We are a consumer toy brand and have our toys made under contract. We want a radio-controlled spider for children of six and over, sold as a low-priced gift, so cost matters at every step. A child drives it over hard indoor floors with a handset to startle family and friends. All eight legs must seem to walk. The eyes glow, it plays sounds, and it blows a cool water mist from its mouth.

One child has to manage it alone: steer it out of a corner, refill the water and see at once how to switch it off. Children will hold a leg while it runs, lean on it and overfill it. None of this may harm the drive or wet the electrics. Cells are ordinary household ones, behind doors that need a tool and whose screws stay with them. Two sets must work side by side in one room.

| Need | Target or limit |
|---|---|
| Yearly volume | 100,000 sets |
| Spider, over its moving legs | at most 350 wide, 300 long, 110 mm high |
| Handset | at most 135 x 75 x 35 mm |
| Spider, handset and cells | at most 500 g |
| Supply of the spider | 4.5 V, 3.5 W averaged over play |
| Speed forward | at least 0.25 m/s |
| Turning right round | inside a 0.6 m circle, within 3 s |
| Water per filling | at least 3 mL |
| Play on one set of cells | at least 30 minutes |
| Radio range indoors | 10 m |
| Hand pressed on its back | 50 N, nothing in the running gear bent |
| Any leg held while driving | no damage |
| Safety | EN 71 and ASTM F963 |

---

**What the floor and the child ask**

The spider will weigh about 3 N, so rolling takes little. The hard cases come from the child: 50 N pressed on the back, perhaps over one wheel, a leg held fast, and water spilled beside the filler. The 3.5 W has to feed motion, sound, light and mist together.

**Legs that row, wheels that carry**

Real walking needs each foot to lift as well as swing. With a 39 mm stroke and half the feet pushing at a time, 0.25 m/s takes 0.25 / 0.078 = 3.2 cycles a second, plus a lifting motion on eight legs. Hidden wheels carry the toy instead, and the legs only swing, with their tips drawn 3 mm above the floor. Play and sag take about half of that.

**One motor, and a castor that steers**

Two driven wheels would steer both ways. They need a second motor, gear train and bridge, and at its rated 0.35 A the second motor adds 1.6 W. I use one motor on the left rear wheel; the right one runs free.

The front wheel trails 7.5 mm behind a vertical kingpin, between stops at 0 and 45 degrees. Going forward it rests on the straight stop. In reverse the off-centre push throws it to the slanted one, and the spider backs round a point 53 mm to its left. The controller gives a tenth of a second of full power to throw it, then a third of full speed. The price is that it turns only in reverse, and only one way.

**Torque from motor to floor**

A size 130 motor gives 1 mN m at 9,000 rpm. Three spur stages, 24/8, 30/10 and 32/8, make 36:1. The axle turns at 250 rpm, and a 26 mm tyre runs at 0.34 m/s. At 64% efficiency the axle has 1 x 36 x 0.64 = 23 mN m, and 92 when the motor stalls. Rolling takes about 3 x 0.05 x 13 = 2 mN m and the legs an estimated 4, before losses in the idlers.

At stall the last wheel's teeth carry 92 / 8 = 11.5 N. Over 2.5 mm of face at module 0.5 that is about 28 MPa, which acetal bears. The case and all gears but the motor's nylon pinion are acetal, and the axle runs in greased holes of the case.

The axle is 2 mm steel. With 50 N on one wheel, 4.7 mm outside its bearing, it sees 50 x 4.7 / 0.785 = 300 MPa. That leaves soft wire little margin, so the axle is hardened to 36 HRC.

With 50 N on the front wheel, 7.5 mm behind the kingpin, a 2 mm pin would see 50 x 7.5 / 0.785 = 480 MPa, and its press hole in the carrier would come near acetal's limit. The kingpin is therefore 2.5 mm thick and of the axle's hardened steel: 50 x 7.5 / 1.53 = 245 MPa, and a fifth less pressure in its hole. The carrier has 1.5 mm of wall where the pin's foot presses, and 0.7 mm on the other side, beside the wheel. The chassis's boss keeps 1.5 mm round the pin, and a rib ties it to the post behind, so that the well's thin roof doesn't take the load alone.

**Eight legs from one crank**

Three idlers take the drive to a crown gear at the waist, which turns a vertical crank at 125 rpm. A crank for each leg would mean eight geared shafts. Here two opposed eccentrics with a 2 mm throw slide two slotted plates against each other, and each plate rocks four levers by pegs 13 mm from their pivots. The legs swing about 9 to 11 degrees each way, and neighbours move in opposition.

A held leg must not stop the train. Between crown gear and crank sits a ring that a 5.3 N spring holds on four 30 degree ridges. It slips at 5.3 x 4.2 x tan(36 to 47 degrees) = 16 to 24 N mm, and friction at its keys adds to that; the legs need about 8. Even dry, at an estimated 45 N mm, a leg held at mid stroke feels only 45 / 2 x 13 / 125 = 2.3 N at its tip. A long pin closes gear, ring and spring into one unit, so the spring does not load the plates.

All eight legs are one ABS moulding, hollow from below and ribbed. Each is pinned to an acetal lever on a 2.5 mm steel pin, held at both ends. The rim's notches stop a lever 2 degrees past its stroke.

**Mist without heat**

Boiling 3 mL takes about 7.8 kJ, or 37 minutes of the whole 3.5 W, and makes scalding steam. A perforated piezo disc makes cold mist at 0.3 A, in bursts. It closes the front of a small ABS tank, and a felt wick brings water to its back. A clamp squeezes its silicone ring from 3.5 to 3 mm.

The child fills the tank with the spider on its back, through a 6 mm neck cemented into a closed cup in the belly. The cup keeps up to 3 mL of overflow outside the body. A dam and two drains keep an inner leak from the drive. The drains lie only 3 mm behind the cup, so a ridge 1.2 mm high along its rear edge parts them, and any more water leaves over the front and sides. A membrane lets air in as water leaves.

**Cells, current and leads**

Three AAA cells give 4.5 V. AA cells would last longer, but add 34.5 g and a well 4 mm higher under the board. With everything on, motor, speaker, disc and electronics draw 0.35 + 0.13 + 0.3 + 0.06 = 0.84 A. The slide switch carries only the 45 µA that control a transistor, so a small one will do. Under the belly, a child would have to lift the spider to see it, so it sits in the top of the abdomen's dome and has a white knob. Its lead, about 120 mm long, lets the dome be lifted aside. It lies in front of the board, but a splash on its slot can reach the switch and the motor below, and run down the lead to the board. The motor has its own resettable fuse.

Infrared would need a clear line of sight, so the link is 2.4 GHz, with handset and toy paired. The handset has eight keys on tactile switches and two AA cells.

Leads to the head cross the waist above the leg retainer, between two ribs. No wire crosses a moving joint. Plugs differ by function, and only the three lamps share a kind.

**Making 100,000 a year**

At this volume injection moulds pay for nearly every piece: ABS for shells, legs and tank, acetal for sliding pieces, nylon for crank, clutch ring and pinion, TPE for tyres. This asks for draft, even walls and openings that a mould can shut off. The domes have 1.2 mm walls and are flocked after moulding. The steel pins are headed from wire, but for three bought ones, contacts stamped, springs coiled, the wick die-cut and the silicone plug pressed.

Motor, disc, speaker, switches, lamps, connectors and screws are bought.

**Building it upward, opening it from below**

The chassis takes the swivel, contacts, speaker and pivot pins, then the crank unit and the closed gearbox. The mist unit follows. The lower levers and their plate go on, then the upper set, and the retainer holds them all down. Board, leads and palps come next. The switch is screwed into the abdomen's dome, and both domes are screwed on from below. For service, six screws free both domes. Each cell door has one captive screw.

**Check against the brief**

- Yearly volume: processes suit 100,000; not costed.
- Spider size: met, about 309 x 268 x 97 mm with the legs pushed to their stops.
- Handset: met, 120 x 65 x 29 mm.
- Mass: met by estimate, 400 g with 80 g of cells; to be weighed.
- Supply: 4.5 V met. Power is 2.4 W without mist and 3.8 W during a burst, so the 3.5 W average holds if mist runs less than three quarters of the time.
- Speed: met at the motor's rating, 0.34 m/s; to be tested on worn cells.
- Turning: met by geometry, a 0.49 m circle in about 1.7 s. A dry kingpin could stick, so it is greased; to be tested.
- Out of a corner: not shown. It can't back straight, and in the turn its right front leg reaches 245 - 53 - 155 = 37 mm further to the right. A wall there can block it, and would still do so after backing straight, so the steering must be changed to let it back round to its right too.
- Water: met, the tank has room for about 4.5 mL.
- Overfilling: met for what the cup holds, to be tested beyond it. That is 3 mL with the belly level. Laid down, the spider rests on its front knees and the switch's knob, about 128 mm apart, and slopes by (97.3 - 66.8) / 128 = 0.24 toward the mouth. The cup has 620 mm² and is 5 mm deep, with its middle 10.4 mm behind its front edge, so it then keeps only 620 x (5 - 0.24 x 10.4) = 1,550 mm³, about 1.5 mL. The ridge ends 2.8 mm above the floor and the cup's other edges 4 mm, so with the spider on its back the water has 4 - 2.8 = 1.2 mm more to climb toward the drains, and leaves over the other edges first. What still gets in round the ridge's ends and at the rim has to be tested, and so does a puddle on the table, which can reach the switch's slot about 1 mm above it.
- Switching off: met by its place, a white knob in plain sight, 1.4 mm proud of the abdomen's moulded top and 1.4 - 0.5 = 0.9 mm of its flock. Whether a child's finger moves it easily has to be tested. A splash on its slot can wet the electrics, so the slot needs a seal round the knob, which isn't in the model yet and has to be tested too. So does the load on the knob: it is the highest spot, so a hand on the back presses it, and the spider rests on it while it is filled. That must neither break the switch nor turn the toy on.
- Play time: to be tested; 30 minutes needs 0.39 Ah.
- Range, and two sets together: to be tested.
- 50 N on the back: not shown as a whole. The hardened axle and kingpin bear it, at 300 and 245 MPa. The kingpin's hole in the carrier and its boss in the chassis are to be tested under that load. The right wheel stands 18 mm off the line through the gear case's two screws, so 50 x 18 = 900 N mm twists the case's feet. Their strength must be worked out, and a third foot added if they fall short.
- Held leg: to be tested, above all near the ends of the stroke, where the crank's leverage rises.
- Safety: the cell doors comply in principle. The legs miss: they are rigid, bear an estimated 18 N at the tip, and would break under an abuse load of 50 to 90 N. They must be moulded in TPE, soft enough to fold before the acetal levers break, and pass those loads in a test, with tips that still clear the floor. It holds cement badly, so the hip pins need a snap fit. For the rest of both standards, the speaker's loudness, the flock's flammability and finger traps at the legs are among the tests still to be done.

Two more faults stay open. With 1 to 2 mm under the tips, a raised floor joint can catch a leg, so the tips must be drawn higher. Nothing in the drive is sealed against hair and dust; the axle and the gear case's open nose must get shields.

The model that follows doesn't have the soft legs yet. They hold up its release, since a child could be hurt, and so does the test of the overflow.

design.py (build123d, millimetres) builds the pieces and their assembly, and ends with product, the parts list, where each made piece names the folder of its shop programs. Its other words: bodies: what moves as one, the first standing still; joins: how the copies of a body hold; joints: a tree, each at 0 in the pose drawn; stops: copies that meet at the end of a range; loops: pins that close a linkage; couples: gears, screws, belts and cables; rolls: how it runs on the floor; cables: drawn only; order: each copy with the way it comes from, and how far; show: about six seconds of the product at work; along: threaded on before the wire is fixed; beside: lies by the product; yearly: how many are made in a year; spec: the ratings, loads, sizes and flows of such a product; drives: what moves each axis. Part 1 of 3:

FILE: design.py
"""Radio-controlled mist spider with its handset. The spider looks along -y; +x is its left side."""

import functools
import math
from itertools import accumulate

from build123d import *


# ---------------------------------------------------------------- mouldings
WALL, SKIN = 1.5, 1.2  # the domes, the sides of the abdomen's bowl and the handset's back have the thinner wall
DRAFT = 1.0
RIB_DRAFT = 0.6
SHUT_OFF = 3  # the sides of notches and windows, where the mould's halves shut on each other
CORNER_R = 0.6  # inside corners between walls
LEAN = 0.035  # the domes lean in by two degrees from their rims
PLAY, LEAD_IN = 0.2, 0.3
SCREW_D, PILOT_D, CLEAR_D, BOSS_D, SINK_D = 2.2, 1.75, 2.4, 4.4, 4.8  # tapping screws ST2.2
SHORT, LONG = 6.5, 9.5  # their lengths
SUNK_HEAD, SUNK_NECK, SUNK_L, SUNK_THREAD = 3.8, 1.7, 12, 4.4  # a door's screw: its bare neck is longer than its thread
CAPTIVE_D, CAPTIVE_BOSS_D, CAPTIVE_L = 1.9, 4, 2.5  # the hole in the door that this neck slides in
GATE_D, DIMPLE = 1.4, (2.4, 0.4)  # a pin gate tears off in a dimple, below the face
FINE_GATE_D, FINE_DIMPLE_D = 0.8, 1.6  # on the front wheel

# ---------------------------------------------------------------- body
BELLY = 4
FLOOR = BELLY + WALL
RIM = 27
# Plan of a dome: half width, y of its front, widest place, rear and crown, and how full it is in front and behind.
HEAD_PLAN = (37.5, -47.5, 7, 39, 18, 2.1, 2.5)
ABDOMEN_PLAN = (55, 30, 92, 153.5, 84, 2.25, 2.0)
# Its profile: z of the crown, and how full it is in front, at the sides and behind.
HEAD = (HEAD_PLAN, 70.5, 3.5, 2.7, 2.3)
ABDOMEN = (ABDOMEN_PLAN, 95.5, 2.5, 2.35, 2.15)
HEAD_BOWL = (HEAD_PLAN, 1.5, 3.6, 3.6, 3.6)
ABDOMEN_BOWL = (ABDOMEN_PLAN, 1.5, 3.6, 3.6, 3.6)

FLOCK_PILE = 0.5  # both domes are drawn as moulded, and flocked afterwards
# Head: a face mask that swells at the cheeks, a nose band down to the fangs, two brows, and a shield on top that ends in a crest.
MASK_RISE, CHEEK_RISE, NOSE_RISE, BROW_RISE, SHIELD_RISE = 0.5, 7, 1.8, 1.9, 2.7
MASK_REAR = -10
NOSE_HALF = 12
SHIELD = [(0, -43.5), (7, -42.6, 11.4, -37.5), (16, -9, 18.5, 19), (15, 28.5, 7, 32.5), (0, 34)]
CREST, CREST_FOOT, CREST_SLOPE = [(4, 72.8), (25, 74.2), (28, 69.7)], 69.5, 0.4  # y and z along its ridge
SNOUT = [
    (0, 16.6), (1.2, 16.1, 1.7, 14.8), (1.9, 11.5), (2.9, 8.3, 4.8, 5.8), (5.6, 5.8),
    (9.8, 10.5, 11.2, 17), (NOSE_HALF + 0.4, RIM + 1), (NOSE_HALF - 0.6, 62), (0, 62),
]
FANG_AT, FANG_W, FANG_H = (6.3, -48.6, 13.2), 3.6, 6.3
MOUTH_Z, MOUTH_W, MOUTH_H, MOUTH_LAMP_Z = 26, 14, 12, 14.8
EYE_AT, EYE_TURN, EYE_TILT, EYE_SLANT = (27.3, -28, 45), 53, 14, 12
EYE_L, EYE_H, EYE_BULGE, EYE_EDGE = 20, 9.5, 1.9, 0.7
LENS_TAPER = 41
SOCKET_ROWS = [(12.5, 6.2, 0.4, 0), (24, 16, -1.5, 6)]  # half length, half height, rise of the middle, and depth of the scoop round an eye
BROW = [(-42.6, 38.3), (-31.2, 56.2, -13.8, 56.2), (-14.4, 54.4), (-30.4, 53.4, -41.5, 38.1)]  # seen from the side; its edges run straight across the head
DOOR_HALF, DOOR_TOP = 17, 43  # way through the waist

# Abdomen: two panels, a row of scales between them, and a collar with a round boss at its point.
PANEL_RISE, SCALE_RISE, COLLAR_RISE = 1.3, 0.8, 1.9
CHANNEL_HALF = 14
PANEL = [(CHANNEL_HALF, 40), (26, 41), (31.5, 48, 33, 58), (33, 108), (30, 123, 22, 132), (17, 132, CHANNEL_HALF, 127)]
PANEL_CORE = [(CHANNEL_HALF + 2, 45), (25, 45), (31, 58), (31, 108), (21, 129), (CHANNEL_HALF + 2, 128)]  # keeps the wall even
SCALE_Y, SCALE_PITCH, SCALES, SCALE_LENGTH, SCALE_SWEEP = 63, 16.5, 5, 13.5, 5.5
SCALE_TAB = (2.5, 1.5)  # half width and length of the tab behind each scale, and of the notch in front
COLLAR_TILT = 30  # the collar's outline is seen from so far above the front
COLLAR = [(0, 102), (4, 101.2, 6.3, 98), (9.5, 92.8, 14, 89.3), (27.5, 75.5, 33.5, 57), (35.5, 35), (0, 35)]
NAVEL_AT, NAVEL_D, NAVEL_HOLE, NAVEL_RISE = (0, 47.5), 7.4, 3.4, 2.8
ARCH_GAP, ARCH_Z = 1.4, (50, 75)  # the arch clears the head's shield by so much at the lower of these heights
PRY_NOTCH = (5, 0.5)  # in the rim at the tail
HEAD_SCREWS = [(side * 32.6, -1.8) for side in (1, -1)]
ABDOMEN_SCREWS = [(side * x, y) for side in (1, -1) for x, y in ((45, 68), (33, 132))]
POST_D, SPIGOT = 7.6, 1.5  # the domes' bosses enter the chassis's posts by SPIGOT
WAIST_HALF, WAIST_Y = 21.5, (14, 60)

# ---------------------------------------------------------------- legs and palps
# Pivot of each left leg and its heading at mid stroke; the right legs mirror them. All eight are one moulding
LEG_ROOTS = [(22, -25, -31), (29, -9.5, -13), (29, 6, 13), (25, 21, 33)]
# Side outlines from the pivot outward: (x, z) is a corner, (x, z, x, z) an arc through one point to the next.
THIGH = [(18.3, 18.5), (27.5, 33, 42, 45.5), (53, 41), (52, 36), (48, 35), (40.5, 23.5), (34.5, 15.3, 28, 10.9), (20.6, 11.4, 18.3, 18.5)]
KNEE = [(39.3, 44.5), (38.5, 49), (47.2, 58, 56.5, 66.8), (61, 57), (61.8, 45, 53, 34.6)]
SHIN = [(56, 59.5), (73, 57.8, 88, 52), (88, 39), (70, 40, 53, 36.6)]
TIP_Z = 3  # play and sag take half of it
CLAW = [(84.7, 36.5), (85.2, 56), (86, 62.3), (110, 37, 125.4, TIP_Z), (119.6, TIP_Z), (105.5, 23.8, 84.7, 36.5)]
# Half thickness: at x = 0 and z = 0, and what it loses for each mm outward and upward.
THIGH_HALF, KNEE_HALF, SHIN_HALF, CLAW_HALF = (3.5, 0, 0), (4.5, 0, 0), (3.7, 0, 0), (11.1, 0.068, 0.012)
LEG_BEVEL = 1.0
LEG_CORE = [(15, 0), (15, 27), (21.5, 27), (21.5, 21.4), (29.5, 32.6, 41, 42.5), (41, 48.7), (56.5, 64.2), (57.3, 57.3), (73, 56, 86.3, 51), (86.9, 0)]
CLAW_CORE = [(87.4, 0), (88.1, 58.2), (108.5, 36, 122.3, 6), (122.3, 0)]
LEG_CORE_HALF, CLAW_CORE_HALF = (2.1, -0.009, 0.01), (9.7, 0.068, 0.012)
LEG_RIBS, LEG_RIB_T = [(30, 9), (35.3, 14), (40.5, 21), (45.5, 29), (50.5, 33), (57, 35), (64.5, 37), (72, 38), (79.5, 38)], 1.1  # x, and z of the foot
DIMPLE_X, DIMPLE_Z, DIMPLE_D = 64.5, 58.5, 2.6
HIP_X, HIP_Z, HIP_DISC_D, HIP_DISC_T, HIP_DISC_FACE = 24.5, 16.5, 13.5, 2.6, 3.9
HIP_PIN_D, HIP_PIN_FLAT = 4, 1.5

PALP_AT, PALP_TURN = (18.6, -47.3), -65
PALP_SILL = 15
PALP_ROOT = [(-11.2, PALP_SILL), (-11.2, RIM - 0.1), (0.5, RIM - 0.1), (0.5, PALP_SILL)]
PALP_COLLAR = [(-2, 14), (-2, RIM + 0.4), (2, RIM + 0.4), (2, 14.6)]
PALP_ARM = [(1, 15.4), (1, 25.8), (13.5, 26), (13.5, 17), (7, 16.6, 1, 15.4)]
PALP_CLAW = [(9.8, 16.3), (12.3, 28.8), (24.5, 20.5, 30.6, 6), (26.4, 4), (20.3, 12.8, 9.8, 16.3)]
PALP_ROOT_HALF, PALP_COLLAR_HALF, PALP_ARM_HALF, PALP_CLAW_HALF = (2.2, 0, 0), (3.9, 0, 0), (2.5, 0, 0), (5.6, 0.11, 0.012)
PALP_CORE = [(-4.6, 0), (-4.6, 24.2), (15.5, 24.2), (22, 19.5, 26.5, 11.5), (26.5, 0)]
PALP_CORE_HALF = (1.35, 0.004, 0.01)
PALP_PEG_X, PALP_PEG_T = (-10, -5.9), 2.1

# ---------------------------------------------------------------- leg drive
THROW, ARM, CRANK_ANGLE = 2, 13, 8
CRANK_AT = (0, 36)
PIVOT_D, PIVOT_HOLE, PIVOT_TIGHT = 2.5, 2.65, 2.47  # steel pins for the levers, the crank and the swivel
PIVOT_Z, PIVOT_L, PIVOT_KNURL, PIVOT_BOSS_D, PIVOT_WEBS = 11.5, 26, (0.5, 4.5), 5.6, 33  # two webs tie each boss to the wall, at this angle to the leg
HUB_D, HUB_Z, ARM_T, ARM_HALF, ARM_GAP, PEG_D = 7.4, 17, 4, 3, 0.3, 4.4
PLATE_Z, PLATE_T, SPINE_HALF, RUNNER_X, RUNNER_W, RUNNER_H = 24.2, 2.6, 5.5, 4.2, 1.4, 2.4  # the plates slide on each other's runners
PLATE_STEP = PLATE_T + 2 * RUNNER_H
FORK_WALL = 2
RETAINER_Z, RETAINER_BOSS = PLATE_Z + PLATE_STEP + PLATE_T + ARM_GAP, 3.4
GUIDES = [(0, -14), (0, 21.5)]
RETAINER_SCREWS = [*GUIDES, (17, 26), (-17, 26)]
RETAINER = [
    (0, -22), (14, -22), (19.5, -28), (23.5, -28), (25.8, -25.5), (32.2, -10.5), (31.2, -6.6), (27.5, -5.4),
    (27.5, 1.8), (31.2, 3), (32.2, 7), (28, 22.5), (19.5, 30), (13, 32), (6, 41), (0, 41),
]
NECK, NECK_HALF = [(1, HUB_Z + 0.2), (1, 24.5), (21.1, 24.5), (18, 18.7), (17.7, HUB_Z + 0.2)], 2.9
NECK_CORE, NECK_CORE_HALF = [(5, 0), (5.3, 22.5), (14.7, 22.5), (15, 0)], (1.2, 0, 0.01)
TONGUE = [(15.6, 16.5), (15.6, 24), (21.3, 24), (21.3, 21), (26.5, 28.6), (29.1, 28.6), (29.2, 16), (26.4, 11.9, 19.4, 12.9)]
TONGUE_HALF, TONGUE_WAY = 1.95, (-0.53, 0, -0.85)  # it goes into the leg along the thigh
KNUCKLE, KNUCKLE_HALF = (11.3, 16, 17.3, 25.5), 4
OVERTRAVEL = 2  # degrees past each end of its stroke, a lever's neck meets the side of its notch in the rim
ECCENTRIC_D, SHANK_D, FLANGE_D, FLANGE_Z = 9.2, 5, 7.6, 21.5
YOKE_HALF, YOKE_WALL, YOKE_END = ECCENTRIC_D / 2 + 0.1, 4, 2.5
CROWN_Z, CROWN_FACE, CROWN_HUB_Z, CROWN_RADII = 7, 8.6, 11.5, (9.6, 10.2, 10.8)
CRANK_PIN_Z, CRANK_PIN_KNURL, COLLAR_D, COLLAR_T = (BELLY, 36), (27, 35), 5, 0.7  # the crown gear stands on the collar
RATCHET_TEETH, RATCHET_H, RATCHET_FLANK, CLUTCH_D, CLUTCH_T, CLUTCH_TOP = 4, 0.7, 30, 12, 3, 13.6
FINGER_X, FINGER_HALF, FINGER_END = (4.1, 5.9), 1.3, CROWN_FACE + RATCHET_H + 0.3  # two fingers of the crank key the clutch ring at its rim
CLUTCH_SPRING = dict(wire=0.6, outer=7.2, active_coils=4, free_length=12.5, fitted_length=FLANGE_Z - CLUTCH_TOP)  # 5.3 N: slips at 30 N mm greased, 45 dry; the legs take 8

# ---------------------------------------------------------------- wheel drive
MODULE, BACKLASH, SHIFT, PRESSURE = 0.5, 0.06, 0.3, math.radians(20)
STAGES = [(8, 24), (10, 30), (8, 32)]  # motor to axle, 36:1
IDLER_TEETH, CROWN_TEETH = 20, 40
PIN_D, PIN_HOLE, PIN_TIGHT, PIN_CHAMFER = 2, 2.15, 1.97, 0.2
PIN_CLOSE, PIN_FREE, PIN_SLOT = 2.05, 2.25, 0.5  # the gear case is located on two pins, by a close hole and a slot so much longer than wide
PINION_BORE = 1.9
LONG_PIN_L, SHORT_PIN_L, SHORT_PIN_KNURL = 16, 8, (6.3, 7.7)
TYRE_D, TYRE_W, WHEEL_D, TRACK = 26, 5, 21, 45
TYRE_STRETCH, TYRE_RIDGE = 0.04, 0.4
AXLE = (64, TYRE_D / 2)  # gear centres are (y, z)
AXLE_ENDS, SLEEVE_X, SLEEVE_D = (-27.2, 24.5), 17.8, 5.2
CLIP_GROOVE, CLIP_GROOVE_D, CLIP_D, CLIP_T = (-25.75, -25.3), 1.5, 4, 0.4  # for an E-clip DIN 6799 1.5
GATES = {"wheel": (3.6, 0), "idler": (2.8, 0), "crown gear": (5, 0), "front wheel": (3.3, 0)}  # outside the thrust faces
CASE_X, CASE_SPLIT, CASE_WALL = (-2.5, 13.5), 8.1, 1.3
GEAR_X = (1.5, 4.3, 4.9, 7.8, 8.4, 11.7)  # the three layers of teeth
PINION_X = (2.5, 8)
CASE_REAR = [(51, 6.2), (56.4, 6.2), (64, 2.8, 71.6, 6.2), (83, 6.2), (83, 46), (82.1, 48.1, 80, 49), (54, 49), (51.9, 48.1, 51, 46)]
CASE_NOSE = [(51, 27.6), (47, 23.6), (32, 23.6), (28.6, 20), (28.6, 10.4), (51, 10.4)]
CASE_SCREWS, CASE_BOSS_X = [(56, 44), (56, 28.5), (77.8, 11.4)], CASE_SPLIT + 1.2
WHEEL_GUARD, WHEEL_GUARD_X = (53, 34, 67, 35.3), 27  # keeps the leads off the left tyre
CASE_EARS, EAR_Z, EAR_T = [(-6.5, 54.5), (18.2, 80.2)], 17, 3
MOTOR_D, MOTOR_FLATS, MOTOR_L, MOTOR_SHAFT, MOTOR_NOSE, MOTOR_EDGE = 20, 15, 25, 9.5, 6.15, 0.8  # size 130, in a drawn can
CRADLE_L, CRADLE_WALL, HOOK_W, HOOK_BARB = 19, 1.3, 4, 0.6
CRUSH_X, CRUSH_W, CRUSH = 4, 1, 0.04  # four ribs in the cradle grip the motor's flats
HOOK_X, HOOK_Z = MOTOR_D / 2 + 0.12, CASE_X[0] - MOTOR_L - 0.1
SWIVEL_AT, TRAIL, STEER = (0, 0), 7.5, 45
CASTOR_D, CASTOR_W, CASTOR_RIM, CASTOR_TREAD, CASTOR_GAP = 12, 4, 8.8, 3.4, 0.4
TREAD_GAP = 0.6  # round the front tyre, which grows on its rim and rises by the play of its pin
CARRIER_D, HOOD_Z, WELL_Z = 31, 13.8, 14.4
KINGPIN_Z, KINGPIN_KNURL, KINGPIN_TIP = (9.5, 22.5), (10, 13.3), 0.8  # its tip carries the head, in a greased blind hole
STOP_R, STOP_Z = 8, WELL_Z + WALL + 0.5  # the stop peg's screw and washer hang the carrier in the chassis when the toy is lifted

# ---------------------------------------------------------------- mist unit
TANK_HALF, TANK_Y, TANK_Z = 12, (-36, -26.5), (11, 45)
WELD_RIDGE, VENT_Z, VENT_D, MEMBRANE_D, MEMBRANE_T = 0.3, 39, 2, 6, 0.3  # the membrane over the vent lets air in and no water out
RING_D, RING_T, DISC_D, DISC_T, SEAT_DEPTH, SEAT_WALL = 20, 3.5, 16, 0.6, 3, 1.4  # seat for a 20 x 3.5 atomiser ring
CLAMP_T, CLAMP_X, CLAMP_Z, CLAMP_EAR = 2, 8.4, 10, 2.4
CLAMP_SCREWS = [(side * CLAMP_X, MOUTH_Z + way * CLAMP_Z) for side in (1, -1) for way in (1, -1)]
NOZZLE_D, NOZZLE_BORE, NOZZLE_Y = 11, 8.4, -45.1
FILL_AT, FILL_D, FILL_NECK_D = (-6, -31.3), 6, 8.4  # wide enough for the air to leave beside the water
RECESS, RECESS_Z = [(-20, -31), (0, -40.3, 20, -31), (20, -22), (-20, -22)], 9  # a closed cup of 3 mL in the belly: the filler's funnel, and room for a finger
PLUG_D, PLUG_Z, PLUG_STEM = 9.4, BELLY + 0.6, 6.8  # the stem is hollow, and squeezed by 12%
FLAP_L, FLAP_W, FLAP_T, FLAP_BEAD = 10, 7, 1.6, 0.8
ANCHOR, ANCHOR_D, TETHER_W, TETHER_T = (21, 5.6), 2.8, 3, 1.2  # the tether ends here, from the middle of the plug
DAM_Y, DAM_Z, DRAINS, DRAIN_D = -15, 9, [(side * 15, -18) for side in (1, -1)], 1.6  # keeps a leak away from the drive
RIDGE_Z = 2.8  # a ridge on the belly, down to here, keeps the cup's overflow from the drains
TANK_SCREWS, TANK_EAR_Z, TANK_EAR_T = [(side * 9.4, -21.8) for side in (1, -1)], 15.5, 2
WICK_W, WICK_STEM, WICK_SQUEEZE, WICK_Z = 4, 4.4, 0.4, (TANK_Z[0] + WALL + 1.1, MOUTH_Z - 2.2, MOUTH_Z + 2.2)

# ---------------------------------------------------------------- electrics
AAA, AA = (10.3, 44.3, 3), (14.3, 50.3, 2)  # IEC R03 and R6: diameter, length and number of cells
BAY_AT = (0, 102)
CONTACT_T, CONTACT_W, CONTACT_H, TAB_W, TAB_H, BARB = 0.5, 9.3, 10.4, 3.3, 5.2, 0.33
PIP_Y, PIP_D, PIP_H = -6.4, 1.5, 0.5  # reaches a cell's plus end past the lips of the slot
CELL_SPRING = dict(wire=0.5, outer=5.5, active_coils=3, free_length=7.5, fitted_length=4.7)  # 4.8 N
BOARD_AT, BOARD_SIZE, BOARD_T = (0, 103, 24.4), (52, 36), 1.2
BOARD_SCREWS, BOARD_RESTS = [(-22.5, -2), (22.5, -2)], [(x, y) for x in (-14, 14) for y in (-9, 9)]
# Each lead has a plug of its own kind; only the lamps share one. A plug of three ways has its middle one empty, so a narrower plug closes no circuit in its socket.
# Width, depth and height of the socket, top of the plug, pitch and ways.
PLUGS = {
    "PH2": (5.9, 4.5, 6, 7.6, 2, 2), "PH3": (7.9, 4.5, 6, 7.6, 2, 3), "ZH2": (4.5, 3.5, 4.5, 5.6, 1.5, 2), "ZH3": (6, 3.5, 4.5, 5.6, 1.5, 3),
    "XH2": (7.4, 5.75, 7, 9.8, 2.5, 2), "PicoBlade": (4.25, 3.2, 4.2, 5.4, 1.25, 2),
}
SOCKETS = {
    "motor": (-18, -14, "PH3"), "mist": (6.2, -14, "PH2"), "switch": (-21, 13.5, "ZH3"), "speaker": (-5, 13.5, "PicoBlade"),
    "right eye": (-1, -14, "ZH2"), "mouth lamp": (13.4, -14, "ZH2"), "left eye": (20.6, -14, "ZH2"), "cells": (-13, 14.1, "XH2"),
}
SPEAKER_AT, SPEAKER_D, SPEAKER_H, SPEAKER_Z = (0, 136), 27, 5, 18
SWITCH_AT, SWITCH_Z, SWITCH_HOLES, SWITCH_THROW, SWITCH_KNOB = (0, 74), 88.3, 15, 3, 9  # across the abdomen's top, in front of the board
LAMP_D, LAMP_FLANGE, LAMP_BOSS = 3, 3.8, 4

# ---------------------------------------------------------------- handset
HANDSET_AT, HANDSET_TURN = (-213, -90), -2
# Half outlines at the seam and round the raised face; the shoulder runs from each point of one to that of the other.
HANDSET = [
    (0, 31.5), (16.5, 27.3), (28.5, 15.5), (32.3, 0), (29, -14), (24.8, -23), (23, -29.5),
    (22, -38), (23.2, -50), (25.3, -63), (23.4, -75), (15, -81), (0, -82),
]
HANDSET_FACE = [
    (0, 26.3), (13.8, 22.8), (23.5, 12.8), (26.6, 0), (23.6, -12), (16.8, -21.8), (13.8, -28.5),
    (15.3, -37), (19, -49), (21.2, -61.5), (19.2, -72), (12.5, -77.6), (0, -78.6),
]
SEAM, FACE = 13.5, 25.6  # thickness
SHOULDER = [(0, 0), (0.04, 0.3), (0.15, 0.56), (0.37, 0.78), (0.65, 0.92), (1, 1)]  # how far in it has come at each part of a shell's height
BACK_SHOULDER = 0.55  # the back stays wider
BUMPER_Y, BUMPER_RISE = -63, 0.7
FACE_INSET, FACE_RISE, RING_DS = 0.4, 1, (46, 42)
STRIP = [(0, -20), (11, -19), (11, -26), (6, -38, 7.5, -48), (10.4, -59, 9, -66), (7.3, -71, 7, -77), (0, -77)]
DIAMONDS = [(-29, 5.4, 7.6), (-38, 4.8, 6.8), (-46.8, 4.2, 6)]
KNOB_Y, KNOB_DS, SLASH_Y = -59, (16, 10.6, 8), (-70.3, -73.3)  # the knob is moulded with the shell
NUB, HEEL = (4.6, 3.2, 35.5), (12, -84.5)
GRIP_GROOVES = (-1, -8.5, -15)
KEY_RING, KEYS, KEY_D, MID_KEY_D, KEY_TOP, KEY_TRAVEL = 13.4, 7, 8.2, 13.6, 28.6, 0.25
HANDSET_SCREWS = [(side * x, y) for side in (1, -1) for x, y in ((25, 5), (19.8, -63))]
HANDSET_BAY_Y, KEY_BOARD_Z, TACT = -37, 19, (6, 2.2, 3.1)
KEY_BOARD = [(0, 22), (14, 22), (20, 18), (20, -14), (15, -22), (15, -53), (0, -53)]
KEY_BOARD_SCREWS, KEY_BOARD_LEADS = [(16, 15.5), (-16, 15.5)], [(-7.4, -50), (7.4, -50)]


# ================================================================ shapes that many pieces use
def outline(steps, lift=lambda x, y: (x, y, 0)):
    """A closed wire of lines and arcs."""
    edges, at = [], steps[0]
    for step in [*steps[1:], *([] if tuple(steps[-1][-2:]) == tuple(steps[0]) else steps[:1])]:
        ends = lift(*at), lift(*step[-2:])
        edges.append(Edge.make_line(*ends) if len(step) == 2 else Edge.make_three_point_arc(ends[0], lift(*step[:2]), ends[1]))
        at = step[-2:]
    return Wire(edges)


def both_sides(half):
    """The whole outline from the half that starts and ends on x = 0."""
    back = [(-step[0], step[1]) * (len(step) == 4) + (-before[-2], before[-1]) for before, step in zip(half, half[1:])]
    return [*half, *back[::-1]]


def flipped(steps):
    return [tuple(-v if k % 2 == 0 else v for k, v in enumerate(step)) for step in steps]


def inset(steps, by):
    """The same outline, so much further in."""
    ends = [complex(*s[-2:]) for s in steps]
    if ends[-1] != ends[0]:
        steps, ends = [*steps, steps[0]], [*ends, ends[0]]
    along = [complex(*step[k : k + 2]) for step in steps for k in range(0, len(step), 2)]
    side = 1j if sum((a.conjugate() * b).imag for a, b in zip(along, along[1:])) > 0 else -1j
    runs = []
    for a, b, step in zip(ends, ends[1:], steps[1:]):
        m = complex(*step[:2]) if len(step) == 4 else (a + b) / 2
        ways = (m - a) * (b - a) / (b - m), (m - a) * (b - m) / (b - a), (b - m) * (b - a) / (m - a)
        runs.append((m, *(side * w / abs(w) for w in ways)))
    corners = [p + by * 2 * (u[3] + v[1]) / abs(u[3] + v[1]) ** 2 for p, u, v in zip(ends, runs[-1:] + runs, runs)]
    xy = lambda p: (p.real, p.imag)
    return [xy(corners[0])] + [xy(run[0] + by * run[2]) * (len(step) == 4) + xy(p) for run, step, p in zip(runs, steps[1:], corners[1:] + corners[:1])]


def prism(steps, z0, z1, draft=DRAFT, plane=Plane.XY):
    """The outline at z0, drawn to z1, where the draft has made it smaller."""
    less = abs(z1 - z0) * math.tan(math.radians(draft))
    return Solid.make_loft([plane * outline(s, lambda x, y: (x, y, z)) for s, z in ((steps, z0), (inset(steps, less), z1))], ruled=True)


def oblong(x0, y0, x1, y1, r=0.0):
    if not r:
        return [(x0, y0), (x1, y0), (x1, y1), (x0, y1)]
    k = r * (1 - math.sqrt(0.5))
    return [
        (x0 + r, y0), (x1 - r, y0), (x1 - k, y0 + k, x1, y0 + r), (x1, y1 - r), (x1 - k, y1 - k, x1 - r, y1),
        (x0 + r, y1), (x0 + k, y1 - k, x0, y1 - r), (x0, y0 + r), (x0 + k, y0 + k, x0 + r, y0),
    ]


def frustum(low, high, z0, z1):
    """Flat sides between two polygons."""
    low, high = ([Vector(x, y, z) for x, y in points] for points, z in ((low, z0), (high, z1)))
    sides = [[low[k - 1], low[k], high[k], high[k - 1]] for k in range(len(low))]
    return Solid(Shell([Face(Wire.make_polygon(points)) for points in (low, high, *sides)]))


def block(x0, y0, x1, y1, z0, z1, draft=RIB_DRAFT, r=0.0):
    """A rectangle at z0, drawn to z1 with draft; a negative draft widens it."""
    x0, x1, y0, y1 = min(x0, x1), max(x0, x1), min(y0, y1), max(y0, y1)
    if r:
        return prism(oblong(x0, y0, x1, y1, r), z0, z1, draft)
    less = abs(z1 - z0) * math.tan(math.radians(draft))
    return frustum(oblong(x0, y0, x1, y1), oblong(x0 + less, y0 + less, x1 - less, y1 - less), z0, z1)


def stud(at, d, z0, z1, draft=0.0):
    """A round of diameter d at z0, drawn to z1; a negative draft widens it."""
    plane, h = Plane((*at, z0), x_dir=(1, 0, 0), z_dir=(0, 0, z1 - z0)), abs(z1 - z0)
    return Solid.make_cone(d / 2, d / 2 - h * math.tan(math.radians(draft)), h, plane) if draft else Solid.make_cylinder(d / 2, h, plane)


def peg(at, d, z0, z1, draft=0.0):
    """A stud with a lead-in at its free end, z1."""
    shoulder = z1 - math.copysign(LEAD_IN, z1 - z0)
    return stud(at, d, z0, shoulder, draft).fuse(stud(at, d - 2 * abs(shoulder - z0) * math.tan(math.radians(draft)), shoulder, z1, 45))


def lead_in(at, d, z0, z1):
    return stud(at, d + 2 * LEAD_IN, z0, z0 + math.copysign(LEAD_IN + 0.2, z1 - z0), 45)


def bore(at, d, z0, z1, draft=0.0):
    """A hole with a lead-in at its mouth, z0."""
    return stud(at, d, z0, z1, draft).fuse(lead_in(at, d, z0, z1))


def slot_bore(at, toward, d, more, z0, z1):
    """A bore that is longer by more along the line to another place."""
    r, x = d / 2, more / 2
    steps = [(-x, -r), (x, -r), (x + r, 0, x, r), (-x, r), (-x - r, 0, -x, -r)]
    mouth = prism(inset(steps, -LEAD_IN), z0, z0 + math.copysign(LEAD_IN + 0.2, z1 - z0), 45)
    return Pos(*at) * Rot(Z=bearing_of(at, toward)) * slab(steps, z0, z1).fuse(mouth)


def polar(at, r, degrees):
    return at[0] + r * math.cos(math.radians(degrees)), at[1] + r * math.sin(math.radians(degrees))


def join_on(*solids):
    add(list(solids), clean=False)


def cut_out(*solids):
    add(list(solids), mode=Mode.SUBTRACT, clean=False)


def common(first, *others):
    for other in others:
        first = Compound(first.intersect(other).solids())
    return first


def sharp_edges(solid):
    """Its edges at which two faces meet at an angle."""
    faces = lambda edge: [face for face in solid.faces() if edge in face.edges()]
    sharp = lambda edge, pair: len(pair) == 2 and pair[0].normal_at(edge @ 0.5).get_angle(pair[1].normal_at(edge @ 0.5)) > 10
    return ShapeList(edge for edge in solid.edges() if sharp(edge, faces(edge)))


def eased(room, mouth, r=CORNER_R):
    """The same room with all its corners rounded, but those of its mouth, which lies at that z."""
    return room.fillet(r, [edge for edge in sharp_edges(room) if abs(edge.center().Z - mouth) > 0.01])


def rooted(solid, floor, way=1):
    """A boss, rib or wall that rises from a flat floor at that z, with a radius round its root."""
    box = solid.bounding_box()
    both = block(box.min.X - 2, box.min.Y - 2, box.max.X + 2, box.max.Y + 2, floor, floor - way * 50, 0).fuse(solid)
    face = both.faces().filter_by(Plane.XY).filter_by_position(Axis.Z, floor - 0.01, floor + 0.01)[0]
    return both.fillet(CORNER_R, face.inner_wires()[0].edges()).split(Plane.XY.offset(floor), Keep.TOP if way > 0 else Keep.BOTTOM)


@functools.cache
def dome(shape, rise=0.0, cheek=0.0, below=0.0):
    """A smooth dome on the rim, or a bowl under it, grown by rise all over and by cheek more toward the sides; its wall runs on past the rim by below."""
    (half, front, widest, rear, crown, full_front, full_rear), top, q_front, q_side, q_rear = shape
    way = math.copysign(1, top - RIM)

    def skin(u, v):
        out, turn = math.hypot(u, v), math.atan2(u, v)
        s, c, t = math.sin(turn), math.cos(turn), min(out, 1) * math.pi / 2
        n, q = (full_rear if c > 0 else full_front), q_side * s * s + (q_rear if c > 0 else q_front) * c * c
        r, m = (abs(s) ** n + abs(c) ** n) ** (-1 / n), (math.sin(t) ** q + abs(math.cos(t)) ** q) ** (-1 / q)
        high = m * math.cos(t) - max(out - 1, 0) * math.pi / 2
        wide = m * math.sin(t) * (1 - LEAN * high * abs(top - RIM) / half)
        return Vector(half * s * r * wide, crown + (widest + (rear - widest if c > 0 else widest - front) * c * r - crown) * wide, RIM + (top - RIM) * high)

    def grown(u, v):
        p, normal = skin(u, v), (skin(u + 0.01, v) - skin(u - 0.01, v)).cross(skin(u, v + 0.01) - skin(u, v - 0.01)).normalized() * way
        return p + normal * (rise + cheek * (p.X / half) ** 4)

    reach = 1.12 + below / abs(top - RIM) * 2 / math.pi
    steps = [reach * k / 14 for k in range(-14, 15)]
    surface = Face.make_surface_from_array_of_points([[grown(u, v) for v in steps] for u in steps], tol=0.02, min_deg=3, max_deg=3)
    stock = block(-80, front - 20, 80, rear + 20, RIM - way * below, top + way * 20, 0)
    return min(stock.split(surface, keep=Keep.ALL), key=lambda s: s.bounding_box().size.X)


def limb(steps, half, bevel=LEG_BEVEL):
    """One joint of a leg or palp: its side outline, crowned across its thickness and bevelled at both faces."""
    layers = [(inset(steps, by), side, less) for by, side, less in ((bevel, -1, 0), (0.1, -1, bevel), (0, 0, 0), (0.1, 1, bevel), (bevel, 1, 0))]
    return Solid.make_loft([outline(s, lambda x, z: (x, side * (half[0] - half[1] * x - half[2] * z - less), z)) for s, side, less in layers], ruled=True)


def blade(steps, half):
    """The hollow in a leg or palp, open below."""
    return Solid.make_loft([outline(steps, lambda x, z: (x, side * (half[0] - half[1] * x - half[2] * z), z)) for side in (-1, 1)], ruled=True)


def almond(length, height):
    return [(-length / 2, 0), (0, -height / 2, length / 2, 0), (0, height / 2, -length / 2, 0)]


def eye_place(side):
    """At the root of an eye: z looks out, x runs along the lens."""
    return Pos(side * EYE_AT[0], *EYE_AT[1:]) * Rot(Z=side * EYE_TURN) * Rot(X=90 - EYE_TILT) * Rot(Z=side * EYE_SLANT)


def palp_place(side):
    return Pos(side * PALP_AT[0], PALP_AT[1]) * Rot(Z=PALP_TURN if side > 0 else 180 - PALP_TURN)


def across(at, x=0.0, turn=0.0):
    """A place on an axis along x through (y, z)."""
    return Plane.YZ.location * Pos(*at, x) * Rot(Z=turn)


def pilot(at, z, way, length=SHORT):
    """The cored hole for a tapping screw that enters at z."""
    return stud(at, PILOT_D, z, z + way * length, RIB_DRAFT)


def dimple(at, z, way, d=DIMPLE[0]):
    """Where a pin gate meets the face at z, which looks along way."""
    return stud(at, d, z, z - way * DIMPLE[1], 30)


def flats(d, width):
    """A circle with two flats, which face along y."""
    x = math.sqrt(d * d - width * width) / 2
    return [(-x, -width / 2), (x, -width / 2), (d / 2, 0, x, width / 2), (-x, width / 2), (-d / 2, 0, -x, -width / 2)]


def slab(steps, z0, z1, plane=Plane.XY):
    return Solid.extrude(Face(plane * outline(steps, lambda x, y: (x, y, z0))), plane.z_dir * (z1 - z0))


def ring(d, inner, z0, z1, at=(0, 0)):
    return stud(at, d, z0, z1).cut(stud(at, inner, z0, z1))


# ---------------------------------------------------------------- gears
def pitch_r(teeth):
    return MODULE * teeth / 2


def half_tooth(teeth, shift, r):
    """Half the angle that an involute tooth fills at radius r."""
    involute = lambda a: math.tan(a) - a
    base = pitch_r(teeth) * math.cos(PRESSURE)
    return (math.pi / 2 + 2 * shift * math.tan(PRESSURE) - BACKLASH / MODULE) / teeth + involute(PRESSURE) - involute(math.acos(min(base / r, 1)))


def spur(teeth, z0, z1, shift=0.0):
    """Involute teeth, the first of them on +x. Shifted pairs have their tips cut back, to leave a land."""
    root, tip = pitch_r(teeth) + MODULE * (shift - 1.15), pitch_r(teeth) + MODULE * (shift + (0.85 if shift else 1))
    foot = max(root, pitch_r(teeth) * math.cos(PRESSURE))
    steps = []
    for k in range(teeth):
        at = lambda r, side: polar((0, 0), r, 360 * k / teeth + side * math.degrees(half_tooth(teeth, shift, r)))
        mid = 0.55 * foot + 0.45 * tip
        flanks = [at(foot, -1), at(mid, -1) + at(tip, -1), at(tip, 1), at(mid, 1) + at(foot, 1)]
        steps += [at(root, -1), *flanks, at(root, 1)] if foot > root + 0.01 else flanks
    return slab(steps, z0, z1)


def bearing_of(a, b):
    return math.degrees(math.atan2(b[1] - a[1], b[0] - a[0]))


def meshed(turn, at, teeth, other_at, other_teeth):
    """How a wheel must stand to mesh with one that stands at turn."""
    line = bearing_of(at, other_at)
    return line + 180 + 180 / other_teeth - (turn - line) * teeth / other_teeth


IDLER_STEP = 2 * pitch_r(IDLER_TEETH)
SECOND_AT = polar(AXLE, pitch_r(sum(STAGES[2])), 60)
FIRST_AT = polar(SECOND_AT, pitch_r(sum(STAGES[1])), 80)
MOTOR_AT = polar(FIRST_AT, pitch_r(sum(STAGES[0])), 90)
LAST_IDLER = (CRANK_AT[1], CROWN_FACE + 1.3 * MODULE + pitch_r(IDLER_TEETH))
MID_IDLER = polar(LAST_IDLER, IDLER_STEP, 12)
IDLERS = [polar(MID_IDLER, IDLER_STEP, bearing_of(MID_IDLER, AXLE) + math.degrees(math.acos(math.dist(MID_IDLER, AXLE) / 2 / IDLER_STEP))), MID_IDLER, LAST_IDLER]
LONG_PINS = [FIRST_AT, SECOND_AT, IDLERS[0]]
PIN_END = CASE_X[1] + 1.1


# ---------------------------------------------------------------- leg linkage
def plate_of(leg):
    """0, the lower plate, works left legs 1 and 3 and right legs 2 and 4; 1, the upper, the others."""
    return (leg + leg // 4) % 2


def plate_shift(plate):
    return THROW * math.sin(math.radians(CRANK_ANGLE + 180 * plate))


def leg_turn(leg, shift):
    """Which way a leg points, from +x, when its plate stands at shift."""
    turn = math.degrees(math.asin(math.sin(math.radians(LEG_ROOTS[leg % 4][2])) - shift / ARM))
    return turn if leg < 4 else 180 - turn


def plate_z(plate):
    return PLATE_Z + plate * PLATE_STEP


def leg_swing(leg):
    return sorted(round(leg_turn(leg, shift) - leg_turn(leg, plate_shift(plate_of(leg))), 2) for shift in (-THROW, THROW))


def leg_places():
    """Left legs 1 to 4, then right legs 1 to 4, as the crank stands."""
    return [Pos(*at) * Rot(Z=leg_turn(leg, plate_shift(plate_of(leg)))) for leg, at in enumerate(PIVOTS)]


PIVOTS = [(side * x, y) for side in (1, -1) for x, y, _ in LEG_ROOTS]
LEGS_OF = [[leg for leg in range(len(PIVOTS)) if plate_of(leg) == plate] for plate in (0, 1)]


# ---------------------------------------------------------------- cell bays
class Bay:
    """A well for cells that lie along x, open below at z = 0. The door's tabs are at -x, its screw at +x."""

    def __init__(self, cell):
        self.d, self.length, self.count = cell
        self.pitch = self.d + 0.5
        self.half_w = self.count * self.pitch / 2 + 0.3
        self.half_l = (self.length + CELL_SPRING["fitted_length"] + PIP_H) / 2 + CONTACT_T
        self.axis = WALL + 0.3 + self.d / 2
        self.roof = self.axis + self.d / 2 + 0.3
        self.rows = [(k - (self.count - 1) / 2) * self.pitch for k in range(self.count)]
        self.door = (-self.half_l - 4.5, self.half_l + 8.5)
        self.screw = (self.half_l + 4.8, 0)
        self.tabs = (-7, 7)
        self.slide = 1.8
        self.thread_z = SUNK_L - SUNK_THREAD

    def plus_end(self, k):
        return 1 if k % 2 == 0 else -1

    def contacts(self):
        """For each contact: its end of the well, its middle, and how many cells it touches."""
        ends = [(1, self.rows[0], 1), (-self.plus_end(self.count - 1), self.rows[-1], 1)]
        return ends + [(-self.plus_end(k), self.rows[k] + self.pitch / 2, 2) for k in range(self.count - 1)]

    def contact_place(self, end, y):
        return Pos(end * (self.half_l - CONTACT_T / 2), y, self.roof) * Rot(Z=-90 * end) * Rot(X=90) * Pos(Z=-CONTACT_T / 2)

    def cell_place(self, k, back=0.0):
        """At the minus end of cell k, or so far behind it, with z along the cell."""
        way = self.plus_end(k)
        return Pos(way * (self.half_l - CONTACT_T - PIP_H - self.length - back), self.rows[k], self.axis) * Rot(Y=90 * way)

    def spring_place(self, k):
        """Round the pip behind cell k."""
        return Pos(Z=self.roof + PIP_Y - self.axis) * self.cell_place(k, CELL_SPRING["fitted_length"])

    def relief(self, z0, z1, wall=0.0):
        """Room for the loosened screw, which stays in the door while this slides."""
        r, x = CAPTIVE_BOSS_D / 2 + PLAY + wall, self.screw[0]
        return block(x - r - wall, -r, x + r + self.slide, r, z0, z1, RIB_DRAFT, 1.5 + wall)

    def walls(self, floor):
        """The well rises from a floor of that thickness, and at its ends from the ledge over the door."""
        x, y = self.half_l + WALL, self.half_w + WALL
        well = block(-x, -y, x, y, 0.5, self.roof + WALL)
        well = well.fillet(CORNER_R + WALL, well.edges().filter_by(Axis.X).group_by(Axis.Z)[-1])
        return [
            well,
            rooted(well, floor),
            common(rooted(well, 2 * WALL), block(-2 * x, 0.4 - y, 2 * x, y - 0.4, WALL, 3 * WALL, 0)),
            block(self.door[0] - WALL, -y + 0.3, self.door[1] + self.slide + WALL, y - 0.3, 0.5, 2 * WALL),
            self.relief(WALL, self.thread_z + SKIN, SKIN),
            stud(self.screw, BOSS_D, SUNK_L + 1.7, self.thread_z, -RIB_DRAFT),
        ]

    def hollows(self):
        lip, z = self.half_l - CONTACT_T - 0.9, self.roof
        cuts = [
            eased(block(-lip, -self.half_w, lip, self.half_w, -1, z), -1),
            block(self.door[0] - PLAY, -self.half_w - 0.1, self.door[1] + self.slide + PLAY, self.half_w + 0.1, -1, WALL, 0),
            self.relief(WALL - 1, self.thread_z),
            pilot(self.screw, self.thread_z - 1, 1, SUNK_THREAD + 1.6),
        ]
        for end, y, cells in self.contacts():
            half = (CONTACT_W + (cells - 1) * self.pitch) / 2 + 0.08
            cuts += [
                block(end * (self.half_l - CONTACT_T), y - half, end * self.half_l, y + half, z, -1, -RIB_DRAFT),
                block(end * (lip - 1), y - half + 0.9, end * (self.half_l - 0.1), y + half - 0.9, -1, z),
            ]
            if cells == 1:
                cuts.append(block(end * (self.half_l - 1), y - TAB_W / 2 - PLAY, end * self.half_l, y + TAB_W / 2 + PLAY, z - 1, z + WALL + 1, 0))
        return cuts

    def windows(self):
        """For the door's tabs."""
        return [block(self.door[0] - 2.2, y - 3.2, -self.half_l - WALL, y + 3.2, WALL, 2 * WALL + 1, 0) for y in self.tabs]


SPIDER_BAY, HANDSET_BAY = Bay(AAA), Bay(AA)
SPIDER_BAY_PLACE, HANDSET_BAY_PLACE = Pos(*BAY_AT, BELLY), Pos(0, HANDSET_BAY_Y) * Rot(Z=-90)


def shell_post(at, top):
    """A post that takes a boss of the shell above; its screw goes in from below."""
    return stud(at, POST_D, top, -1, -RIB_DRAFT)


def post_holes(at, top):
    return [bore(at, BOSS_D + 2 * PLAY, top, top - SPIGOT), stud(at, CLEAR_D, top - 4, top), stud(at, SINK_D, top - SPIGOT - WALL, -2, -RIB_DRAFT)]


def shell_boss(at, rim, top):
    return stud(at, BOSS_D, rim - SPIGOT, top, -0.55)


# ================================================================ skin
def lens_plug():
    return prism(almond(EYE_L, EYE_H), 0, -WALL, LENS_TAPER)


def eye_socket():
    return Solid.make_loft([Pos(0, up, z) * Wire.make_ellipse(a, b) for a, b, up, z in SOCKET_ROWS], ruled=True)


MASK_BACK = Pos(0, MASK_REAR, RIM) * Rot(X=3)


def head_room():
    with BuildPart() as room:
        add(dome(HEAD, -SKIN, below=24))
        for side in (1, -1):
            join_on(common(dome(HEAD, MASK_RISE - SKIN, CHEEK_RISE, 2), MASK_BACK * block(side * 25, -60, side * 60, -WALL, -6, 60, 2)))
        join_on(eased(common(dome(HEAD, SHIELD_RISE - SKIN), prism(inset(both_sides(SHIELD), 1.9), 45, 80)).solid(), 45))
        cut_out(*[eye_place(side) * block(-30, -30, 30, 30, -WALL, 20, 0) for side in (1, -1)])  # flat seats for the lenses
    return room.part


def mouth():
    return Pos(0, -43, MOUTH_Z) * Rot(X=90) * Solid.make_loft(
        [Pos(Z=z) * Wire.make_ellipse(MOUTH_W / 2 - less, MOUTH_H / 2 - less) for z, less in ((0, 2.4), (8, -0.5))]
    )


def crest():
    gable = lambda y, z: [(0, y, z), *[(side * (z - CREST_FOOT) / CREST_SLOPE, y, CREST_FOOT) for side in (1, -1)]]
    return Solid.make_loft([Wire.make_polygon(gable(y, z)) for y, z in CREST], ruled=True)


def waist_door():
    return block(-DOOR_HALF, 25, DOOR_HALF, 45, RIM - 1, DOOR_TOP, 3)


def make_head_dome():
    """Flocked after moulding, but for its rim and the seats of the lenses."""
    snout = slab(both_sides(SNOUT), 34, 56, Plane.XZ)
    with BuildPart() as head:
        add(dome(HEAD))
        join_on(common(dome(HEAD, MASK_RISE, CHEEK_RISE), MASK_BACK * block(-60, -60, 60, 0, -10, 70, 0)))
        join_on(common(dome(HEAD, NOSE_RISE, below=23), snout))
        join_on(common(dome(HEAD, SHIELD_RISE), prism(both_sides(SHIELD), 50, 80)))
        join_on(crest())
        for side in (1, -1):
            join_on(common(dome(HEAD, BROW_RISE, CHEEK_RISE), slab(BROW, side * NOSE_HALF, side * 50, Plane.YZ)))
            fang = Solid.make_loft([Pos(0, -z / 2, z) * Wire.make_ellipse(FANG_W * k, FANG_H * k) for k, z in ((1, -0.8), (0.85, 0.9), (0.35, 1.7))])
            join_on(common(Pos(side * FANG_AT[0], *FANG_AT[1:]) * Rot(Z=side * 15) * Rot(X=90) * fang, snout))
        cut_out(head_room())
        cut_out(*[eye_place(side) * eye_socket() for side in (1, -1)])
        cut_out(*[eye_place(side) * lens_plug() for side in (1, -1)])
        cut_out(mouth(), waist_door())
        for x, y in HEAD_SCREWS:
            join_on(common(shell_boss((x, y), RIM, 75).fuse(block(x, y - 0.5, x * 1.2, y + 0.5, RIM + 0.5, 75, -0.3)), dome(HEAD, -WALL / 2, below=2)))
        cut_out(*[pilot(at, RIM - SPIGOT, 1, 15) for at in HEAD_SCREWS])
    return head.part


def scale_plate(y):
    edge = lambda y: [(SCALE_TAB[0] - 0.7, y + SCALE_TAB[1]), (SCALE_TAB[0], y), (7, y), (CHANNEL_HALF + 2, y - SCALE_SWEEP - 1.5)]
    half = [*edge(y), *edge(y - SCALE_LENGTH)[::-1]]
    return [*half, *flipped(half)[::-1]]


def head_arch():
    return [dome(HEAD, FLOCK_PILE + PLAY, below=3), prism(inset(both_sides(SHIELD), -ARCH_GAP), ARCH_Z[0], ARCH_Z[1], SHUT_OFF)]


def panel_cores():
    return [common(dome(ABDOMEN, PANEL_RISE - SKIN), prism(core, 50, 100, RIB_DRAFT)) for core in (PANEL_CORE, flipped(PANEL_CORE))]


def make_abdomen_dome():
    """Flocked after moulding, but for its rim. Its front arch lies over the back of the head, clear of the pile."""
    with BuildPart() as abdomen:
        add(dome(ABDOMEN))
        join_on(*[common(dome(ABDOMEN, SCALE_RISE), prism(scale_plate(SCALE_Y + k * SCALE_PITCH), 70, 100, RIB_DRAFT)) for k in range(SCALES)])
        join_on(*[common(dome(ABDOMEN, PANEL_RISE), prism(panel, 50, 100, RIB_DRAFT)) for panel in (PANEL, flipped(PANEL))])
        join_on(common(dome(ABDOMEN, COLLAR_RISE), Rot(X=-COLLAR_TILT) * slab(both_sides(COLLAR), -30, 25, Plane.XZ)))
        join_on(common(dome(ABDOMEN, NAVEL_RISE), stud(NAVEL_AT, NAVEL_D + 1, 76, 96, 3)))
        cut_out(stud(NAVEL_AT, NAVEL_HOLE - 0.5, 76, 96, -2).cut(dome(ABDOMEN, SCALE_RISE - 0.3)))
        cut_out(dome(ABDOMEN, -SKIN, below=2))
        cut_out(*panel_cores())
        cut_out(*head_arch(), block(-PRY_NOTCH[0] / 2, ABDOMEN_PLAN[3] - 4, PRY_NOTCH[0] / 2, ABDOMEN_PLAN[3] + 1, RIM - 1, RIM + PRY_NOTCH[1]))
        for at in ABDOMEN_SCREWS:
            web = Pos(*at) * Rot(Z=bearing_of((0, ABDOMEN_PLAN[2]), at)) * block(0, -0.5, 12, 0.5, RIM + 0.5, 90, -0.3)
            join_on(common(shell_boss(at, RIM, 90).fuse(web), dome(ABDOMEN, -WALL / 2, below=2)))
        cut_out(*[pilot(at, RIM - SPIGOT, 1, 18) for at in ABDOMEN_SCREWS])
        # The switch hangs under the top, on two bosses, with its knob in a slot.
        switch_screws = [(SWITCH_AT[0] + way * SWITCH_HOLES / 2, SWITCH_AT[1]) for way in (1, -1)]
        join_on(*[common(stud(at, BOSS_D, SWITCH_Z, 96, -0.55), dome(ABDOMEN, -WALL / 2, below=2)) for at in switch_screws])
        cut_out(*[pilot(at, SWITCH_Z, 1, 6.2) for at in switch_screws])
        cut_out(block(SWITCH_AT[0] - 4, SWITCH_AT[1] - 2, SWITCH_AT[0] + 4, SWITCH_AT[1] + 2, SWITCH_Z, 100, 0, 1))
    return abdomen.part

def make_eye_lens():
    """Glued into the taper of either eye; the lamp is glued into the boss on its back."""
    with BuildPart() as lens:
        add(
            Solid.make_loft(
                [outline(almond(EYE_L * k, EYE_H * k), lambda x, y: (x, y, z)) for k, z in ((1, EYE_EDGE), (0.75, EYE_BULGE * 0.72), (0.25, EYE_BULGE))]
            )
        )
        join_on(slab(almond(EYE_L, EYE_H), 0, EYE_EDGE), lens_plug(), stud((0, 0), LAMP_D + 2, -LAMP_BOSS, -1, -DRAFT))
        cut_out(bore((0, 0), LAMP_D + 0.06, -LAMP_BOSS, 0.4))
    return lens.part


def hip_shank(d, y0, y1):
    """Round with a flat on top, along y through the hip."""
    flat = HIP_PIN_FLAT + (d - HIP_PIN_D) / 2
    x = math.sqrt(d * d / 4 - flat**2)
    return slab([(HIP_X + x, HIP_Z + flat), (HIP_X, HIP_Z - d / 2, HIP_X - x, HIP_Z + flat)], -y0, -y1, Plane.XZ)


def make_leg():
    """Open below, with round-cornered pockets between ribs against twisting; the lever's tongue lies in the first of them."""
    half = lambda foot: LEG_RIB_T / 2 - foot * math.tan(math.radians(0.55))
    ribs = [block(x - half(z), -6, x + half(z), 6, 0, 70, -0.55) for x, z in LEG_RIBS]
    pockets = [*blade(LEG_CORE, LEG_CORE_HALF).cut(*ribs).solids(), blade(CLAW_CORE, CLAW_CORE_HALF)]
    with BuildPart() as leg:
        join_on(limb(THIGH, THIGH_HALF), limb(KNEE, KNEE_HALF), limb(SHIN, SHIN_HALF), limb(CLAW, CLAW_HALF))
        cut_out(*[eased(pocket, 0) for pocket in pockets])
        cut_out(Solid.make_cone(DIMPLE_D / 2 - 0.6, DIMPLE_D / 2 + 0.9, 1.5, Plane((DIMPLE_X, 0, DIMPLE_Z + 0.2))))
        cut_out(hip_shank(HIP_PIN_D + 0.08, -5, 5))
    return leg.part


def make_hip_pin():
    """Pressed through the lever from the front, and cemented into both cheeks of the leg; its flat keeps the leg from drooping."""
    face = THIGH_HALF[0]
    with BuildPart() as pin:
        with BuildSketch(Plane.XY.offset(HIP_DISC_FACE)):
            Circle(HIP_DISC_D / 2)
        extrude(amount=HIP_DISC_T)
        fillet(pin.edges().sort_by(Axis.Z)[-1], 0.7)
        join_on(stud((0, 0), HIP_PIN_D + 3, face, face + 1), Rot(X=-90) * Pos(-HIP_X, 0, -HIP_Z) * hip_shank(HIP_PIN_D, -face, face))
        chamfer(pin.faces().sort_by(Axis.Z)[0].edges(), 0.3)
    return pin.part


def palp_peg(z0, z1, draft, less=0.0):
    return block(PALP_PEG_X[0] + less, less - PALP_PEG_T / 2, PALP_PEG_X[1] - less, PALP_PEG_T / 2 - less, z0, z1, draft, 0.7)


def palp_hole():
    return palp_peg(PALP_SILL + 7.5, 0, -DRAFT, 0.04)


def make_palp():
    with BuildPart() as palp:
        join_on(
            limb(PALP_ROOT, PALP_ROOT_HALF, 0.4), limb(PALP_COLLAR, PALP_COLLAR_HALF, 0.7),
            limb(PALP_ARM, PALP_ARM_HALF, 0.6), limb(PALP_CLAW, PALP_CLAW_HALF, 0.8),
        )
        cut_out(blade(PALP_CORE, PALP_CORE_HALF), palp_hole())
    return palp.part


def bowls(rise, rear=None):
    """Head, waist and abdomen as one tray, grown by rise; rear, if given, holds for the sides of the abdomen."""
    waist = block(-WAIST_HALF - rise, WAIST_Y[0], WAIST_HALF + rise, WAIST_Y[1], BELLY - rise, RIM + (rise < 0), -DRAFT)
    if rise < 0:
        waist = waist.fillet(CORNER_R, waist.edges().filter_by(Axis.Y).group_by(Axis.Z)[0])
    return dome(HEAD_BOWL, rise, below=rise < 0).fuse(dome(ABDOMEN_BOWL, rear or rise, below=rise < 0)).split(Plane.XY.offset(BELLY - rise)).fuse(waist)


def steering_slot():
    """The carrier's peg meets its ends, and clears its sides."""
    r0, r1, past = STOP_R - BOSS_D / 2 - LEAD_IN, STOP_R + BOSS_D / 2 + LEAD_IN, math.degrees(math.asin((BOSS_D / 2 + 0.01) / STOP_R))
    at = lambda r, a: polar(SWIVEL_AT, r, a - 90)
    return [at(r0, -past), at(r1, -past), at(r1, STEER / 2) + at(r1, STEER + past), at(r0, STEER + past), at(r0, STEER / 2) + at(r0, -past)]


def lever_notch(leg):
    """Its sides stop a leg that is pushed past its stroke."""
    low, high = sorted(leg_turn(leg, shift) for shift in (-THROW, THROW))
    side = lambda turn, way: [polar(polar(PIVOTS[leg], NECK_HALF, turn + way * 90), r, turn) for r in (2, 14)]
    sill, z0, z1 = [*side(low - OVERTRAVEL, -1), *side(high + OVERTRAVEL, 1)[::-1]], HUB_Z - 0.5, RIM + 1
    return frustum(sill, inset(sill, (z0 - z1) * math.tan(math.radians(SHUT_OFF)))[:-1], z0, z1)


def rim_notches():
    """For the levers, the palps and the nozzle."""
    palps = [palp_place(side) * block(-11.5, -PALP_ROOT_HALF[0] - 0.1, 2, PALP_ROOT_HALF[0] + 0.1, PALP_SILL, RIM + 1, -SHUT_OFF) for side in (1, -1)]
    return [*map(lever_notch, range(len(PIVOTS))), *palps, block(-10.2, -52, 10.2, -39, 11.2, RIM + 1, -10)]


def swivel_well():
    return stud(SWIVEL_AT, CARRIER_D + 1.4, 0, WELL_Z, RIB_DRAFT)


def kingpin_hole():
    return bore(SWIVEL_AT, PIVOT_HOLE, WELL_Z, KINGPIN_Z[1])


def filler_recess(wall=0.0):
    return prism(inset(RECESS, -wall), 0, RECESS_Z + wall)
